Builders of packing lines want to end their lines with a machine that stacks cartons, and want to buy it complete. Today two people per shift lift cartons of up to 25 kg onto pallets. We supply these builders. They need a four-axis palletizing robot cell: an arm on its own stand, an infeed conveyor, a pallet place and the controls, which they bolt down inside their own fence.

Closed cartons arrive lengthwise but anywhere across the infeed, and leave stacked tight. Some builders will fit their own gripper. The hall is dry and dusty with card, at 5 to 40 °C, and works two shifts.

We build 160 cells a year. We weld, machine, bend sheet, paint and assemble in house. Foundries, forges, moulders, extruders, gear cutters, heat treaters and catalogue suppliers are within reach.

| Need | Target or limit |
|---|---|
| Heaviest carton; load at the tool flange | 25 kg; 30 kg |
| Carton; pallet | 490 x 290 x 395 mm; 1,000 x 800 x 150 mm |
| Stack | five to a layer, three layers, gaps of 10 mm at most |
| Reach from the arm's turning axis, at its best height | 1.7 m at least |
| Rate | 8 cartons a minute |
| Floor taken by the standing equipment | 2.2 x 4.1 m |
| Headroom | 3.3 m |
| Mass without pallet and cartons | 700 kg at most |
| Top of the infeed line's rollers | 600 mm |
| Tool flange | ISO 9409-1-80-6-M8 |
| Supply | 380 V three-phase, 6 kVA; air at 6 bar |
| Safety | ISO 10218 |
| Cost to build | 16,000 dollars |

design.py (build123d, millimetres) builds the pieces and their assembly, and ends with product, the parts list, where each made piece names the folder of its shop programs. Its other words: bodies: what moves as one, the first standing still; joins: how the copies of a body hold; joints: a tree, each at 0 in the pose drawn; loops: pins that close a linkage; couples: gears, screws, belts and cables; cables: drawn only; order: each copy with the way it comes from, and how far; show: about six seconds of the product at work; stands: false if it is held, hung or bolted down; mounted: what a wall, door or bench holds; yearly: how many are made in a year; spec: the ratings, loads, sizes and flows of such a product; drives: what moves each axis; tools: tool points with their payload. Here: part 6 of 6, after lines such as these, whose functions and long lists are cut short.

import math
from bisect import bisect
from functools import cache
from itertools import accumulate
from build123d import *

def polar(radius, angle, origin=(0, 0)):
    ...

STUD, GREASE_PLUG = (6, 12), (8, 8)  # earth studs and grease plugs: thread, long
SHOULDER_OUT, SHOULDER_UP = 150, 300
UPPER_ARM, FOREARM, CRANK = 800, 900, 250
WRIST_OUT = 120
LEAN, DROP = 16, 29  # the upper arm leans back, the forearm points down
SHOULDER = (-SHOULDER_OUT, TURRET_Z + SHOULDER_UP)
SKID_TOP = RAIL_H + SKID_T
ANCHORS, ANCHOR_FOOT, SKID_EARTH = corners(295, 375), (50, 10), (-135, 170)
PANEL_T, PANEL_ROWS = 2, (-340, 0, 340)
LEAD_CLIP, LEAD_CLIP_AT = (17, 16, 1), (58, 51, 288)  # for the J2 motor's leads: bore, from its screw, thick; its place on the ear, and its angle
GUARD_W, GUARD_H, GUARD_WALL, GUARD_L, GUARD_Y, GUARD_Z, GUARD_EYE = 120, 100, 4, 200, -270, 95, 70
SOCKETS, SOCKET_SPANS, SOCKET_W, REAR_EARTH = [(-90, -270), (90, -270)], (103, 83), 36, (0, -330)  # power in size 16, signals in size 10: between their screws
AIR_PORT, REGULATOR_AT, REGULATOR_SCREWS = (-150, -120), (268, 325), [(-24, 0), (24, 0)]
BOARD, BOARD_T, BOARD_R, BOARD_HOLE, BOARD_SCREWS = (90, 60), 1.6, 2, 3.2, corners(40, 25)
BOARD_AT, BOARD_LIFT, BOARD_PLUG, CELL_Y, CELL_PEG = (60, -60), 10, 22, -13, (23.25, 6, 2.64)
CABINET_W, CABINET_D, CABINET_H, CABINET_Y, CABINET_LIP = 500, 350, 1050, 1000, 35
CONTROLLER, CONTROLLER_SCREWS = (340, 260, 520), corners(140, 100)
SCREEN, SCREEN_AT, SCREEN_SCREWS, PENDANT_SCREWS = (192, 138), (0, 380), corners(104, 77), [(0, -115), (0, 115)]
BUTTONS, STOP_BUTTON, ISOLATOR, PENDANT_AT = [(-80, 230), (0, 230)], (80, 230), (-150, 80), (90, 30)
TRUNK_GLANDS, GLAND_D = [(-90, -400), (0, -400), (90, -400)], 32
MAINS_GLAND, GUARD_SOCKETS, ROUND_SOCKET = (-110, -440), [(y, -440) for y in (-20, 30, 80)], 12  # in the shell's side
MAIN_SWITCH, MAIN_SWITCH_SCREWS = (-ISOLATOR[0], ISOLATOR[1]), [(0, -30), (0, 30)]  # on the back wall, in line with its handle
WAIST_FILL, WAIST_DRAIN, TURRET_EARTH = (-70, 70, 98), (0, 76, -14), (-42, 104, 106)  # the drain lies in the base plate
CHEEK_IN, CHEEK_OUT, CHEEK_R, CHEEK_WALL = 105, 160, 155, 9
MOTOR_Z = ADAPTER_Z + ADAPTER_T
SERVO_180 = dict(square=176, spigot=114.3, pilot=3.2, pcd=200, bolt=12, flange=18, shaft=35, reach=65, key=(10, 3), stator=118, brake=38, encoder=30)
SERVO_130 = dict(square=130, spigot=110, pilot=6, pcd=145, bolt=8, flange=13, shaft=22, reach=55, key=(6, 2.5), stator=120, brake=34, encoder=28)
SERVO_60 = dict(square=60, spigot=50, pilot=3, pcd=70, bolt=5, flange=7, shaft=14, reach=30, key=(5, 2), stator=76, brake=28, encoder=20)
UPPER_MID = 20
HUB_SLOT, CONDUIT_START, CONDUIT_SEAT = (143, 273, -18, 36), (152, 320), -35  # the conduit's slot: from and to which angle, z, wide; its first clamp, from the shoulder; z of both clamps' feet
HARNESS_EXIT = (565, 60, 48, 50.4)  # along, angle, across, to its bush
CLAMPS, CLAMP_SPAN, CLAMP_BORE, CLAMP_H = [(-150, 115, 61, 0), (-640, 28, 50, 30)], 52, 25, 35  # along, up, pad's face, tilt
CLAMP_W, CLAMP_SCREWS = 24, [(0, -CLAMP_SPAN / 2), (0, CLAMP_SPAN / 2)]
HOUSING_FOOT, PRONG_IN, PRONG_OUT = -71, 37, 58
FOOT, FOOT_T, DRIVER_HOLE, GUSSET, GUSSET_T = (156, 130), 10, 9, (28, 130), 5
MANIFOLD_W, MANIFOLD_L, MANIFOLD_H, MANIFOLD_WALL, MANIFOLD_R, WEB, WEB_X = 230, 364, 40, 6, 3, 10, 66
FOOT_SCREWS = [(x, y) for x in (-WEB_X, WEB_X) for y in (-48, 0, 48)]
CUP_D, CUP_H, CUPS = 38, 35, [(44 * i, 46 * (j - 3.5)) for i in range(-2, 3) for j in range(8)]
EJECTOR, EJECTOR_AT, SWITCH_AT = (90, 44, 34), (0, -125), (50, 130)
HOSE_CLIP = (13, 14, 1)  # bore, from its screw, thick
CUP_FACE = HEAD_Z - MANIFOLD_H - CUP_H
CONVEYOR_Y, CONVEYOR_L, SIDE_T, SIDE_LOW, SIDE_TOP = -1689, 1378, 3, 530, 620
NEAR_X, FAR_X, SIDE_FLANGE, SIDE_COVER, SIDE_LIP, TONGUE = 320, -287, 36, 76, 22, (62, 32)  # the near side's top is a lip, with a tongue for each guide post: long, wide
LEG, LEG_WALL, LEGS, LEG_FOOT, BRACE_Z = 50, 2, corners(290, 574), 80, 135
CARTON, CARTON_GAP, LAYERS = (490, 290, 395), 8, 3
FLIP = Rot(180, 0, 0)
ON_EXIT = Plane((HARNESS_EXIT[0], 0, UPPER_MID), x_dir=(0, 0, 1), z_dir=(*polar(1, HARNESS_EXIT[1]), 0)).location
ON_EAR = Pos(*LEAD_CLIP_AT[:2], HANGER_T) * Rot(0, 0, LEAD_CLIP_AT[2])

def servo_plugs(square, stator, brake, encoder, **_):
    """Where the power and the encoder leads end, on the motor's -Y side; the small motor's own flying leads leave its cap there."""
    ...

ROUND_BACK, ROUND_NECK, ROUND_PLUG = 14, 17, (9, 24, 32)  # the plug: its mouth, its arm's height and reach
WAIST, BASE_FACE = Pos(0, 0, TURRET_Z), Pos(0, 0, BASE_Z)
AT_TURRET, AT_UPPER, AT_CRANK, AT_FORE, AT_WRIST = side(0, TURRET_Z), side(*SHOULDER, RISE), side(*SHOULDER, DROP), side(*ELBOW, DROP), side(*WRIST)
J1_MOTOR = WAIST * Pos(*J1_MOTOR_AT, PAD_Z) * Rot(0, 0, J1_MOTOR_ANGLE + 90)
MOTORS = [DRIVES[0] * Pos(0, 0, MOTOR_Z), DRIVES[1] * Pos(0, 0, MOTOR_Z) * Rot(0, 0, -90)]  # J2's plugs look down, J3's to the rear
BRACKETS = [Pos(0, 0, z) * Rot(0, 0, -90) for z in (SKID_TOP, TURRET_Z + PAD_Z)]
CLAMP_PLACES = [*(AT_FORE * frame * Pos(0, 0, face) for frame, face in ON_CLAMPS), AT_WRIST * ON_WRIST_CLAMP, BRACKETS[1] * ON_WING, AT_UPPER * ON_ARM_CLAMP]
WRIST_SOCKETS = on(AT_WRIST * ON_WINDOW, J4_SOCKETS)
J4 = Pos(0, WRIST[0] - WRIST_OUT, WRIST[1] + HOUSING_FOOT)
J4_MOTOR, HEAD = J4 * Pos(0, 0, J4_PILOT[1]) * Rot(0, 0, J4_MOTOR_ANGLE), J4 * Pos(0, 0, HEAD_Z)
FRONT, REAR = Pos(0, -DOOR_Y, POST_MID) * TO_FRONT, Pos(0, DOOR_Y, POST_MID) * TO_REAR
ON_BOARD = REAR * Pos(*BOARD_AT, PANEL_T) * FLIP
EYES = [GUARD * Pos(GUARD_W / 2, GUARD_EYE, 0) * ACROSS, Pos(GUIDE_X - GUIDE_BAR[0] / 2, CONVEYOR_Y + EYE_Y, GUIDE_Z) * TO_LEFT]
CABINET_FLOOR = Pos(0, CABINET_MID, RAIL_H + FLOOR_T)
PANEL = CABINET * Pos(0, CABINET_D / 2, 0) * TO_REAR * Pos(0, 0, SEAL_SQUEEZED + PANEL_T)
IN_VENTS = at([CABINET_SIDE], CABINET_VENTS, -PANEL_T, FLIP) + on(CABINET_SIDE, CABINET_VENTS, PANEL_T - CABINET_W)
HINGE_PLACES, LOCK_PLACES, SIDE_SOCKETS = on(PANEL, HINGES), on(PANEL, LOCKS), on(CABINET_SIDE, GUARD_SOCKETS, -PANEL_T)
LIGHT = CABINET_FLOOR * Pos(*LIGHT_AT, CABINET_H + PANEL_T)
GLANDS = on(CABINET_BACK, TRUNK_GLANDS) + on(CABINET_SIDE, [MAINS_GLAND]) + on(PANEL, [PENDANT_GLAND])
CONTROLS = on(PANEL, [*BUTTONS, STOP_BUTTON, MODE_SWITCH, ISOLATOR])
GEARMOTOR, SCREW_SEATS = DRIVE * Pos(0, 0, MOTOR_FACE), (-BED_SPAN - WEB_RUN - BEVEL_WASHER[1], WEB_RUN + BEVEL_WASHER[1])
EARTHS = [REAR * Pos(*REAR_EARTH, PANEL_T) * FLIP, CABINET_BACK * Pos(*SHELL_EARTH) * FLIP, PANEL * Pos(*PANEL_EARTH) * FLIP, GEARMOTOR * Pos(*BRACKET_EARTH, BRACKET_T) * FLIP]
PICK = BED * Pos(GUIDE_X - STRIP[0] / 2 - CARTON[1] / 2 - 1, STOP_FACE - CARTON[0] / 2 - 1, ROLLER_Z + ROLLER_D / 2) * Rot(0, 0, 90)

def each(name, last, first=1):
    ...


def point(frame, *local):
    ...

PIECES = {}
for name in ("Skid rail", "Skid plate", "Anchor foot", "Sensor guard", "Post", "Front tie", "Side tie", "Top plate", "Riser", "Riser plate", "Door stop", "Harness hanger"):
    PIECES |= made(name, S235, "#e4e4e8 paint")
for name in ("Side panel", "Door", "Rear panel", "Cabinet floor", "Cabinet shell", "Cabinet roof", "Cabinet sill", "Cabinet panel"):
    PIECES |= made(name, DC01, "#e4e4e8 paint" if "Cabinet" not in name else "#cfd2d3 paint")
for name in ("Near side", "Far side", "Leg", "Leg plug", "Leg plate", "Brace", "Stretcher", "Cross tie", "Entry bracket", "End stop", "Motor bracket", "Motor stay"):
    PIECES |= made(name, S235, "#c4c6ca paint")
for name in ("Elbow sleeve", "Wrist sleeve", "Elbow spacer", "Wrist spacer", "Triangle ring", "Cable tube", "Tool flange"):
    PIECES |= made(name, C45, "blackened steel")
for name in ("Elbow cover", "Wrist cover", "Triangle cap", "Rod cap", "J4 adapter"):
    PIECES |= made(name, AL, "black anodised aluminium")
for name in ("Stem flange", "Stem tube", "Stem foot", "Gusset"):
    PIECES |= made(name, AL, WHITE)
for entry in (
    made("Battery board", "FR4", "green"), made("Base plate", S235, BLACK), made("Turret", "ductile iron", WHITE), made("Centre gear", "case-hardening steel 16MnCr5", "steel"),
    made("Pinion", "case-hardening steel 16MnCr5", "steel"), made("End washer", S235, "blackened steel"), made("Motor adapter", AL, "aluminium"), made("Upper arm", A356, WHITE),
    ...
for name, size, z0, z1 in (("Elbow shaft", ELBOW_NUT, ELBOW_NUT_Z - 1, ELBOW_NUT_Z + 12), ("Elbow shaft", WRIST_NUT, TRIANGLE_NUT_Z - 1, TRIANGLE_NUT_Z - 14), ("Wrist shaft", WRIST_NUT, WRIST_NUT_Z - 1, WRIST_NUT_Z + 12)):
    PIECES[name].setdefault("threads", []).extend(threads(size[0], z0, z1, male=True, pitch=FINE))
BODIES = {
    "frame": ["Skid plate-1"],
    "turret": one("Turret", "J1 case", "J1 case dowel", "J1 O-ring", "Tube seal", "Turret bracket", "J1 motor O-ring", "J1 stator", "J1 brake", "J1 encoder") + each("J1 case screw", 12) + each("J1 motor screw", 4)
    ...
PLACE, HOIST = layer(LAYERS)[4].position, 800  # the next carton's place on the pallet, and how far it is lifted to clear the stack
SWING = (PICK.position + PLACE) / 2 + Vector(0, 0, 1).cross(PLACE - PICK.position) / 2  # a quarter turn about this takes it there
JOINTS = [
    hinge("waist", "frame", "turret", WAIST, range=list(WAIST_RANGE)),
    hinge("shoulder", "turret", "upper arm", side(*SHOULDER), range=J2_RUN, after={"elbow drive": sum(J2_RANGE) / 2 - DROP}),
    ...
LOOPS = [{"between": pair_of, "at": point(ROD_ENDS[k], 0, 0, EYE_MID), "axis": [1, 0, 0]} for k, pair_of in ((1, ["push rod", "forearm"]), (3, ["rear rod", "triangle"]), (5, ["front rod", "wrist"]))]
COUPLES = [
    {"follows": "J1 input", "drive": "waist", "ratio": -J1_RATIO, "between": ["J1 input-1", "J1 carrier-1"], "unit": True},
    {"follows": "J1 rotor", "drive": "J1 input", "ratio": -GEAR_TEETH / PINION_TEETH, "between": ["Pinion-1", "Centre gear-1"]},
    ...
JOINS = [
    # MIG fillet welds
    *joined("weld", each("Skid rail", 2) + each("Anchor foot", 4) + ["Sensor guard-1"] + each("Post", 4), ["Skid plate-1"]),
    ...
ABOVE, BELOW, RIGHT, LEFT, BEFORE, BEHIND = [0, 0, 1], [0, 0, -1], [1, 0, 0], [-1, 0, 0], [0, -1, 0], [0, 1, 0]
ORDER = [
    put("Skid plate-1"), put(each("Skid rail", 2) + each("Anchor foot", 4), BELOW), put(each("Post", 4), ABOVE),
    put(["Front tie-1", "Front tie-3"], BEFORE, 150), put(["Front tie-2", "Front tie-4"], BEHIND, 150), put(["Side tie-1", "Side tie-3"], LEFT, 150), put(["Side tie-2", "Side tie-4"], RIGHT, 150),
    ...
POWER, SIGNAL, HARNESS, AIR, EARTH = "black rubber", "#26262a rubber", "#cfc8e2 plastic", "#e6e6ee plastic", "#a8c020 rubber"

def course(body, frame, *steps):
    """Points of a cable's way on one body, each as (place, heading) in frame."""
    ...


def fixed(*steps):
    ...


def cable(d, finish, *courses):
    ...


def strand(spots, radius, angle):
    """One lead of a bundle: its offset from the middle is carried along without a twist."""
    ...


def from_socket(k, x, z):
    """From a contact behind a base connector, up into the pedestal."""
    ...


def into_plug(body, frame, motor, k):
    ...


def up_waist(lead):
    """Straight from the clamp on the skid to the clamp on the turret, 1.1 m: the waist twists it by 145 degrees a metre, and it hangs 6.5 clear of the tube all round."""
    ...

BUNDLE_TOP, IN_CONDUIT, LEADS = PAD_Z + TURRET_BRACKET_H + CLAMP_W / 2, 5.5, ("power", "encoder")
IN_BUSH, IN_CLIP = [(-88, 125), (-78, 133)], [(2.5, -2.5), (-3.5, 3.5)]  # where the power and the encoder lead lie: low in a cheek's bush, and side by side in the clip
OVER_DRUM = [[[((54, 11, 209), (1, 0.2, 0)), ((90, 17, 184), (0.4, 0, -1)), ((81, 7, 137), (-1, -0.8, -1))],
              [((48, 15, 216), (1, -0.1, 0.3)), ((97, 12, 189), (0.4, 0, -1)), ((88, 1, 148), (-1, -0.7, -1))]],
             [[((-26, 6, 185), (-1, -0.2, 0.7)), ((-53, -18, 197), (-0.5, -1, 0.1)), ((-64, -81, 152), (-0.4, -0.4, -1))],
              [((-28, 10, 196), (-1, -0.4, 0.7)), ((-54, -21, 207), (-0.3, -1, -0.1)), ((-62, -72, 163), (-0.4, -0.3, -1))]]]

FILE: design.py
def shoulder_lead(k, plug):
    """Down to the drum, out through the cheek's window and into a plug of the J2 (k = 0) or J3 motor. J2's leads pass their clip, and stay 15 outside the heel's way."""
    s, (y, z), x, (bore, reach, t) = 1 - 2 * k, IN_BUSH[plug], MOTOR_Z + servo_plugs(**SERVO_180)[plug][2], LEAD_CLIP
    clip = [] if k else course("turret", BRACKETS[1] * ON_EAR * Pos(-reach, 0, bore / 2 + t), *(((IN_CLIP[plug][0], v, IN_CLIP[plug][1]), BEHIND) for v in (-6, 6)))
    outside = [((-x + 30, -10, z + 40), (-0.4, 1, 0.6)), ((-x, 44 - 20 * plug, SHOULDER_UP - 50), ABOVE)] if k else [((x - 48, -SHOULDER_OUT + 22, z - 14), (1, -0.5, 0))]
    return (up_waist(f"J{k + 2} {LEADS[plug]}") + course("turret", WAIST, *OVER_DRUM[k][plug]) + clip
            + course("turret", WAIST, ((s * CHEEK_IN, y, z), (s, 0, 0)), ((s * (CHEEK_OUT + 8), y, z), (s, 0, 0)), *outside) + into_plug("turret", MOTORS[k], SERVO_180, plug))


def waist_lead(plug):
    """Round the back of the J1 motor to its plug."""
    _, y, z = servo_plugs(**SERVO_130)[plug]
    return (up_waist(f"J1 {LEADS[plug]}") + course("turret", WAIST, ((-6 - 6 * plug, 62, 190 + 12 * plug), (-0.3, 1, 0.1)))
            + course("turret", J1_MOTOR, ((98, y + 10, z - 6 - 24 * plug), (0.1, -1, 0.05)), ((46, y - 46, z), LEFT)) + into_plug("turret", J1_MOTOR, SERVO_130, plug))


def through_clamp(body, k, heading=LEFT):
    return course(body, CLAMP_PLACES[k], *(((s * heading[0] * CLAMP_W / 2, 0, CLAMP_H / 2), heading) for s in (-1, 1)))


# The wrist's four leads run in two corrugated conduits, each clamped on both sides of its joint.
# The first crosses the shoulder's axis inside the hub: its 418 between the clamps lie nearly straight at J2 = 50, and bow out to a radius of 95 at the ends of the range. It leaves the upper arm by a bush.
# The second runs along the forearm and loops under the wrist's pivot, 430 between the clamps: over all of J3's range it bends to a radius of 79 at least, and passes above the nut.
ARM_CONDUIT = (through_clamp("turret", 3, RIGHT) + course("upper arm", AT_UPPER * Pos(0, 0, CONDUIT_SEAT + CLAMP_H / 2), ((68, 28, 0), (*polar(1, 14), 0)), ((171, 21, 0), (*polar(1, -15), 0)))
               + through_clamp("upper arm", 4, RIGHT) + course("upper arm", AT_UPPER, ((490, -22, UPPER_MID), RIGHT))
               + course("upper arm", AT_UPPER * ON_EXIT, *(((0, 0, HARNESS_EXIT[3] + z), ABOVE) for z in (-10, 8))))
FOREARM_CONDUIT = (through_clamp("forearm", 0) + course("forearm", AT_FORE, ((-400, 62, 76), (-1, -0.1, 0))) + through_clamp("forearm", 1)
                   + course("forearm", AT_WRIST, ((119, -52, 80), (*polar(1, 219), 0.05))) + through_clamp("wrist", 2))
TO_WRIST = (course("turret", WAIST, ((0, 0, BUNDLE_TOP), ABOVE)) + ARM_CONDUIT
            + course("upper arm", AT_UPPER * Pos(0, 0, UPPER_MID), ((650, 92, 62), (0.8, 0.1, 0.6)), ((UPPER_ARM + 25, 37, 114), (0.88, 0.53, -0.1))) + FOREARM_CONDUIT)
WRIST_LEADS = [up_waist(lead) + strand(TO_WRIST, IN_CONDUIT, 90 * k - 45)[1:] for k, lead in enumerate(("J4 power", "J4 encoder", "head", "air"))]


def j4_lead(plug):
    _, high, reach = ROUND_PLUG
    return WRIST_LEADS[plug] + course("wrist", WRIST_SOCKETS[plug], ((reach, 0, high), LEFT))


def flying_lead(plug):
    """The J4 motor's own lead, from its socket over the motor's cap; it is long enough to draw the socket out of the window."""
    end = servo_plugs(**SERVO_60)[plug]
    return cable(5, POWER, course("wrist", WRIST_SOCKETS[plug], ((0, 0, -ROUND_BACK), BELOW)), course("wrist", J4_MOTOR, ((end[0] + 20, end[1], end[2] + 23), BEFORE)), into_plug("wrist", J4_MOTOR, SERVO_60, plug))


def to_head(k, x, d):
    """A free loop of 650 from the wrist's clamp to the clip on the head; it rolls round the stem, a turn each way."""
    (bore, reach, t), r, high, low = HOSE_CLIP, 33 + 11 * k, -102, -182
    in_clip = [(((2.5 - k) * (bore - d) - reach, y, bore / 2 + t), BEFORE) for y in (6, -6)]
    return (WRIST_LEADS[k] + course("wrist", AT_WRIST, ((-160, 8 * k - 26, 84), (-1, -0.2, -0.3)), ((-208, -50, 20 + x), (-0.2, -1, -0.5)))
            + course("wrist", J4, ((-36, -r - 12, -70), (-0.6, 0.3, -0.8)), ((-r, 0, high), BEHIND), ((0, r, high), RIGHT), ((*polar(r, 52), (high + low) / 2), BELOW))
            + course("head", J4, ((0, r, low), LEFT), ((-r - 12, 22, low - 26), (-0.5, -1, -0.7))) + course("head", HEAD * Pos(*FOOT_SCREWS[0], FOOT_T), *in_clip)
            + course("head", HEAD * Pos(*EJECTOR_AT), ((-62, 16, 52), (0.5, -0.5, 0.7)), ((x, 0, EJECTOR[2] + 9), BELOW)))


def in_cabinet(x, y, z):
    return course("frame", CABINET_FLOOR, ((x, y, z), BELOW))


def beside_controller(s, y, z):
    """Into the terminals on its -x (s = -1) or +x side."""
    return course("frame", CABINET_FLOOR, ((s * (CONTROLLER[0] / 2 - 45), y, z), (-s, 0, 0)))


def from_door(k, frame, back, finish=SIGNAL):
    """From a unit in the door across to the hinges, and down along them in a slack bow, which twists as the door opens."""
    return cable(5, finish, course("cabinet door", frame, ((0, 0, -back), BELOW)), course("cabinet door", PANEL, ((196 - 6 * k, 100, -45), BEFORE)),
                 course("frame", CABINET_FLOOR, ((-205, 20 + 8 * k, 330), (0, -1, -0.6))), beside_controller(-1, -60, 310 - 8 * k))


def from_controller(k, x=0, z=0):
    """Out through a gland at the cabinet's back."""
    return course("frame", GLANDS[k], ((x, z, CONTROLLER[1] / 2 - CABINET_D / 2), ABOVE), ((x, z, 32), ABOVE))


def under_skid(x, d):
    return fixed(((x, 760, d / 2 + 1), BEFORE), ((x, -420, d / 2 + 1), BEFORE))


def up_the_leg(x, d):
    """Across the floor, and up the back of the conveyor's last leg, to which it is tied."""
    y = CONVEYOR_Y + LEGS[0][1] + LEG / 2 + d / 2 + 1
    return fixed(((x - 30, y + 110, d / 2 + 1), (0.4, -1, 0)), ((x, y, LEG_FOOT + 30), ABOVE), ((x, y, 410), ABOVE))


def trunk(k):
    x = TRUNK_GLANDS[2 - 2 * k][0]
    return cable(18, POWER, from_controller(2 - 2 * k), fixed(((x, 680, 40), BEFORE)), course("frame", REAR * Pos(*SOCKETS[k]), ((0, 0, PANEL_T + 86), BELOW)))


def stud(k, heading=ABOVE):
    return course("frame", EARTHS[k], ((0, 0, STUD[1]), heading))


def through_gland(body, k):
    return course(body, GLANDS[k], *(((0, 0, z), BELOW) for z in (34, -12)))


# Rails: 380 V three-phase, 10 A, by the mains cord (5 x 2.5) and the isolator on the cabinet's back wall to the controller's breakers, which also guard each of the rails below.
#   540 V DC link to the four servo drives; 24 V 10 A from the controller's supply; 3.6 V from the battery board while the mains is off; air at 6 bar from the filter regulator.
# Earth: the cord's core lands on the controller's bar; from it 6 mm2 leads go to the studs of cabinet and panel. The power trunk's earth goes on to rear panel, skid and turret,
#   each motor has its cable's earth core, and the conveyor's goes on to the stud of its frame.
# J1, J2, J3: drives of 15 A peak, brakes of 24 V 0.9 A on relays; 4 x 1.5 + 2 x 0.75 each, by the power trunk and the base connector (16 A).
# J4: drive of 8 A peak, brake of 24 V 0.3 A on its relay; 4 x 0.75 + 2 x 0.34, by the same trunk and the wrist's harness.
# Encoders: 5 V 0.15 A and RS-485 from each drive, by the signal trunk and the signal connector, where the battery board feeds their back-up pair.
#   The two connectors differ in size and gender, so that neither hood fits the other.
# Head: two 24 V outputs for the ejector's valves and one input for the vacuum switch, by the signal trunk and the wrist's harness.
# Conveyor motor: the inverter, 0.5 A, 4 x 1.0: 24 V inputs. Screen, push buttons and stack light: 24 V, on the controller's terminals.
# Fans: one inside the controller; the filter fan, 24 V 0.35 A, blows in at the lowest vent, and the air leaves through the mats behind the other five.
# Stop: three inputs of the safety controller, each on two channels. When one that counts opens, it brakes the axes, drops the brake relays and cuts drives and inverter.
#   Emergency stop, in both modes: the panel's button, the pendant's button and those at the fence and the conveyor (first guard socket), in series.
#   Protective stop, in automatic: the fence's gate switch and the light curtain at the pallet (second guard socket). The fence is the site's.
#   Reset and start of automatic: from a station outside the gate, with the whole cell in view (third guard socket).
#   Safe axis limit (ISO 10218-1), in both modes: from both channels of the encoder the safety controller stops the waist outside WAIST_LIMITS; the work needs 3 to 122 degrees.
#     With the carton at full reach the arm then stays 0.9 m from the cabinet, and 0.5 m after its longest overrun, so that the fence runs between them and the door's controls lie outside it.
#   Enabling switch, in teach only, where the tool is held to 250 mm/s. The key switch chooses the mode; in automatic the pendant hangs in its holder and its enabling switch does not count.
#   Brake test, before each shift: the drives load the closed brakes of J2 and J3 with 850 and 510 N m at the joint; if one slips, the robot does not start.
CABLES = [
    cable(10, POWER, from_socket(0, 0, 30), shoulder_lead(0, 0)), cable(10, POWER, from_socket(0, 0, 10), shoulder_lead(1, 0)), cable(10, POWER, from_socket(0, 0, -10), waist_lead(0)),
    cable(7, SIGNAL, from_socket(1, 8, 24), shoulder_lead(0, 1)), cable(7, SIGNAL, from_socket(1, 8, 8), shoulder_lead(1, 1)), cable(7, SIGNAL, from_socket(1, 8, -8), waist_lead(1)),
    cable(7, HARNESS, from_socket(0, 0, -30), j4_lead(0)), cable(6, HARNESS, from_socket(1, 8, -24), j4_lead(1)), cable(5, HARNESS, from_socket(1, -8, -24), to_head(2, -12, 5)),
    cable(8, AIR, course("frame", REAR * Pos(*AIR_PORT), ((0, 0, -18), BELOW)), to_head(3, 14, 8)),
    cable(CLAMP_BORE, POWER, ARM_CONDUIT), cable(CLAMP_BORE, HARNESS, FOREARM_CONDUIT), flying_lead(0), flying_lead(1),
    cable(4, SIGNAL, course("head", HEAD, ((*SWITCH_AT, 32), ABOVE), ((72, 70, 52), BEFORE), ((72, -50, 40), BEFORE), ((30, EJECTOR_AT[1] + EJECTOR[1] / 2, 20), BEFORE))),
    cable(5, SIGNAL, course("frame", ON_BOARD, ((0, BOARD_PLUG, BOARD_LIFT + PANEL_T + BOARD_T + 7), ABOVE)), [(body, place, -heading) for body, place, heading in from_socket(1, -8, 24)]),
    cable(8, AIR, course("frame", Pos(*REGULATOR_AT, SKID_TOP), ((-26, 12, 172), LEFT), ((-118, 60, 260), (0, 0.3, 1))), course("frame", REAR * Pos(*AIR_PORT), ((0, 0, PANEL_T + 16), BELOW))),
    cable(10, "#3d7ad0 plastic", course("frame", Pos(*REGULATOR_AT, SKID_TOP), ((26, 12, 172), RIGHT)), fixed(((360, 520, 6), BEHIND), ((320, 1400, 6), BEHIND))),
    trunk(0), trunk(1),
    cable(9, POWER, from_controller(1, 0, -4), under_skid(0, 9), up_the_leg(272, 9), fixed(((222, -1115, 480), (-0.6, -1, 0)), ((140, -1245, 472), (-0.4, -1, 0))),
          course("frame", GEARMOTOR, ((28, 58, -125), LEFT))),
    cable(5, SIGNAL, from_controller(1, 4, 4), under_skid(20, 5), up_the_leg(296, 5), fixed(*(((NEAR_X + 5, -1078, z), ABOVE) for z in (515, 625))), course("frame", EYES[1], ((0, 0, -50), ABOVE))),
    cable(5, SIGNAL, from_controller(1, -4, 4), fixed(((-20, 760, 4), BEFORE), ((60, -340, 4), (1, -0.6, 0)), ((250, -430, 10), RIGHT), ((362, -375, GUARD_Z - 10), BEHIND), ((362, -260, GUARD_Z), BEHIND)),
          course("frame", EYES[0], ((0, 0, -50), ABOVE))),
    cable(14, POWER, fixed(((420, 1420, 8), BEFORE), ((420, 1200, 12), BEFORE)), through_gland("frame", 3), course("frame", CABINET_FLOOR, ((165, -125, 180), ABOVE), ((MAIN_SWITCH[0], -138, 565), ABOVE))),
    cable(10, POWER, course("frame", CABINET_FLOOR, ((MAIN_SWITCH[0], -138, 645), ABOVE), ((80, -100, 645), BELOW)), in_cabinet(80, -100, CONTROLLER[2])),
    cable(8, "#c02030 rubber", course("cabinet door", PANEL * Pos(*PENDANT_AT), ((60, -100, 28), BEFORE), ((-50, -330, 50), LEFT), ((-110, -230, 62), BEHIND), ((0, -160, 74), RIGHT), ((70, -360, 90), BEFORE)),
          through_gland("cabinet door", 4), course("cabinet door", PANEL, ((190, -360, -50), BEHIND)), course("frame", CABINET_FLOOR, ((-190, -20, 170), BELOW)), beside_controller(-1, -40, 100)),
    from_door(0, EARTHS[2] * FLIP, STUD[1], EARTH), *(from_door(k + 1, CONTROLS[n], 40) for k, n in enumerate((2, 1, 0, 3))), from_door(5, PANEL * Pos(*SCREEN_AT), 36),
    cable(5, SIGNAL, course("frame", LIGHT, ((0, 0, -12), BELOW)), in_cabinet(-100, 20, CONTROLLER[2])), cable(5, SIGNAL, course("frame", IN_VENTS[0], ((0, 0, 45), ABOVE)), beside_controller(1, -70, 415)),
    *(cable(6, SIGNAL, course("frame", socket, ((0, 0, -ROUND_BACK), BELOW)), beside_controller(1, y, 100)) for socket, (y, _) in zip(SIDE_SOCKETS, GUARD_SOCKETS)),
    cable(5, EARTH, stud(1), in_cabinet(0, -70, CONTROLLER[2])),
    cable(5, EARTH, from_socket(0, 12, -36), course("frame", REAR, ((-40, -322, -60), RIGHT)), stud(0, BELOW)), cable(5, EARTH, stud(0), fixed(((-70, 200, 170), LEFT), ((*SKID_EARTH, SKID_TOP + 6), BELOW))),
    cable(5, EARTH, stud(0), up_waist("earth"), course("turret", WAIST, ((-16, 30, 170), (-0.3, 1, 0)), ((*TURRET_EARTH[:2], TURRET_EARTH[2] + 6), BELOW))),
    cable(5, EARTH, stud(3), course("frame", GEARMOTOR, ((-28, 58, -125), RIGHT))),
]


# ---- One cycle of work ----

def aim(place, turn):
    """The axes that bring the cups onto a carton at place, turned by turn from the way it arrives."""
    waist = math.degrees(math.atan2(place.X, -place.Y))
    out, up = math.hypot(place.X, place.Y) - SHOULDER_OUT - WRIST_OUT, place.Z + CARTON[2] - CUP_FACE - HOUSING_FOOT - SHOULDER[1]
    span = math.hypot(out, up)
    rise = math.atan2(up, out) + math.acos((UPPER_ARM ** 2 + span ** 2 - FOREARM ** 2) / (2 * UPPER_ARM * span))
    drop = math.atan2(UPPER_ARM * math.sin(rise) - up, out - UPPER_ARM * math.cos(rise))
    return {"waist": waist, "shoulder": 90 + LEAN - math.degrees(rise), "elbow drive": math.degrees(drop) - DROP, "flange": turn - waist}


def move(lift, turn, seconds, clear=0.0, steady=True):
    """The head goes to where the carton is once it has been lifted and swung so far; it carries it, unless it keeps clear."""
    place = (PICK.position - SWING).rotate(Axis.Z, turn) + SWING + Vector(0, 0, lift + clear + 0.2)
    axes = aim(place, turn + 180) | ({} if clear else {"carton.slide": lift, "carton.turn": turn})
    return {"move": {name: round(v, 2) for name, v in axes.items()}, "seconds": seconds, "steady": steady}


SET_DOWN = PLACE.Z - PICK.position.Z + 0.2
SHOW = [move(0, 0, 1.2, 120, False), move(0, 0, 0.4, steady=False), *(move(HOIST * k / 8, 0, 0.14) for k in range(1, 9)), *(move(HOIST, 15 * k, 0.22) for k in range(1, 7)), move(SET_DOWN, 90, 0.4, steady=False),
        move(SET_DOWN, 90, 0.4, 100, False), {"move": {"waist": 0, "shoulder": 0, "elbow drive": 0, "flange": 0}, "seconds": 1.5}]
SHOW[0]["move"]["conveyor"] = -360
SHOW[-1]["move"]["conveyor"] = -1440

product = {
    "name": "Four-axis palletizing robot cell",
    "yearly": 160,
    "pieces": PIECES,
    "bodies": BODIES,
    "joins": JOINS,
    "joints": JOINTS,
    "loops": LOOPS,
    "couples": COUPLES,
    # At full reach with the carton, J2 holds 680 N m and J3 405: the linkage hands the forearm's moment to the crank, and the wrist's to the turret. That tilts the waist's bearings by 1380 N m.
    # The controller holds the carton to 3 m/s2 upward at full reach and to 10 m/s2 sideways. With both, and each link's height above the bearings, the tilt is 2450 N m at most, of their 3920; J4's stays under 156.
    "drives": [
        {"joint": "waist", "by": ["J1 stator-1", "J1 rotor-1"], "rated": 600, "peak": 1500, "speed": 120, "brake": True},
        {"joint": "shoulder", "by": ["Shoulder stator-1", "Shoulder rotor-1"], "rated": 780, "peak": 1600, "speed": 110, "brake": True},
        {"joint": "elbow drive", "by": ["Shoulder stator-2", "Shoulder rotor-2"], "rated": 780, "peak": 1500, "speed": 120, "brake": True},
        {"joint": "flange", "by": ["J4 stator-1", "J4 rotor-1"], "rated": 50, "peak": 127, "speed": 300, "brake": True},
        {"joint": "conveyor", "by": ["Gearmotor-1", "Gearmotor output-1"], "rated": 7.5, "peak": 12, "speed": 780},
    ],
    "tools": [{"on": "Manifold-1", "at": point(J4, 0, 0, CUP_FACE), "payload_kg": 25}],  # the heaviest carton; the head adds 7 kg
    "cables": CABLES,
    "order": ORDER,
    "show": SHOW,
    "stands": False,
    # Only the skid is anchored, by four M16; conveyor and pallet stand by their weight
    "mounted": each("Skid rail", 2) + each("Anchor foot", 4) + each("Levelling foot", 4) + ["Pallet-1"],
    "spec": {
        "grams": 549000,
        "volts": 380,
        "watts": 6000,
        "flows": [{"of": "air", "bar": -0.6, "in": point(HEAD, *CUPS[0], -MANIFOLD_H - 6), "out": point(HEAD, *EJECTOR_AT, 10), "bore": 3}],
        "mates": [["Tool flange-1", "PCD 80"]],
    },
}
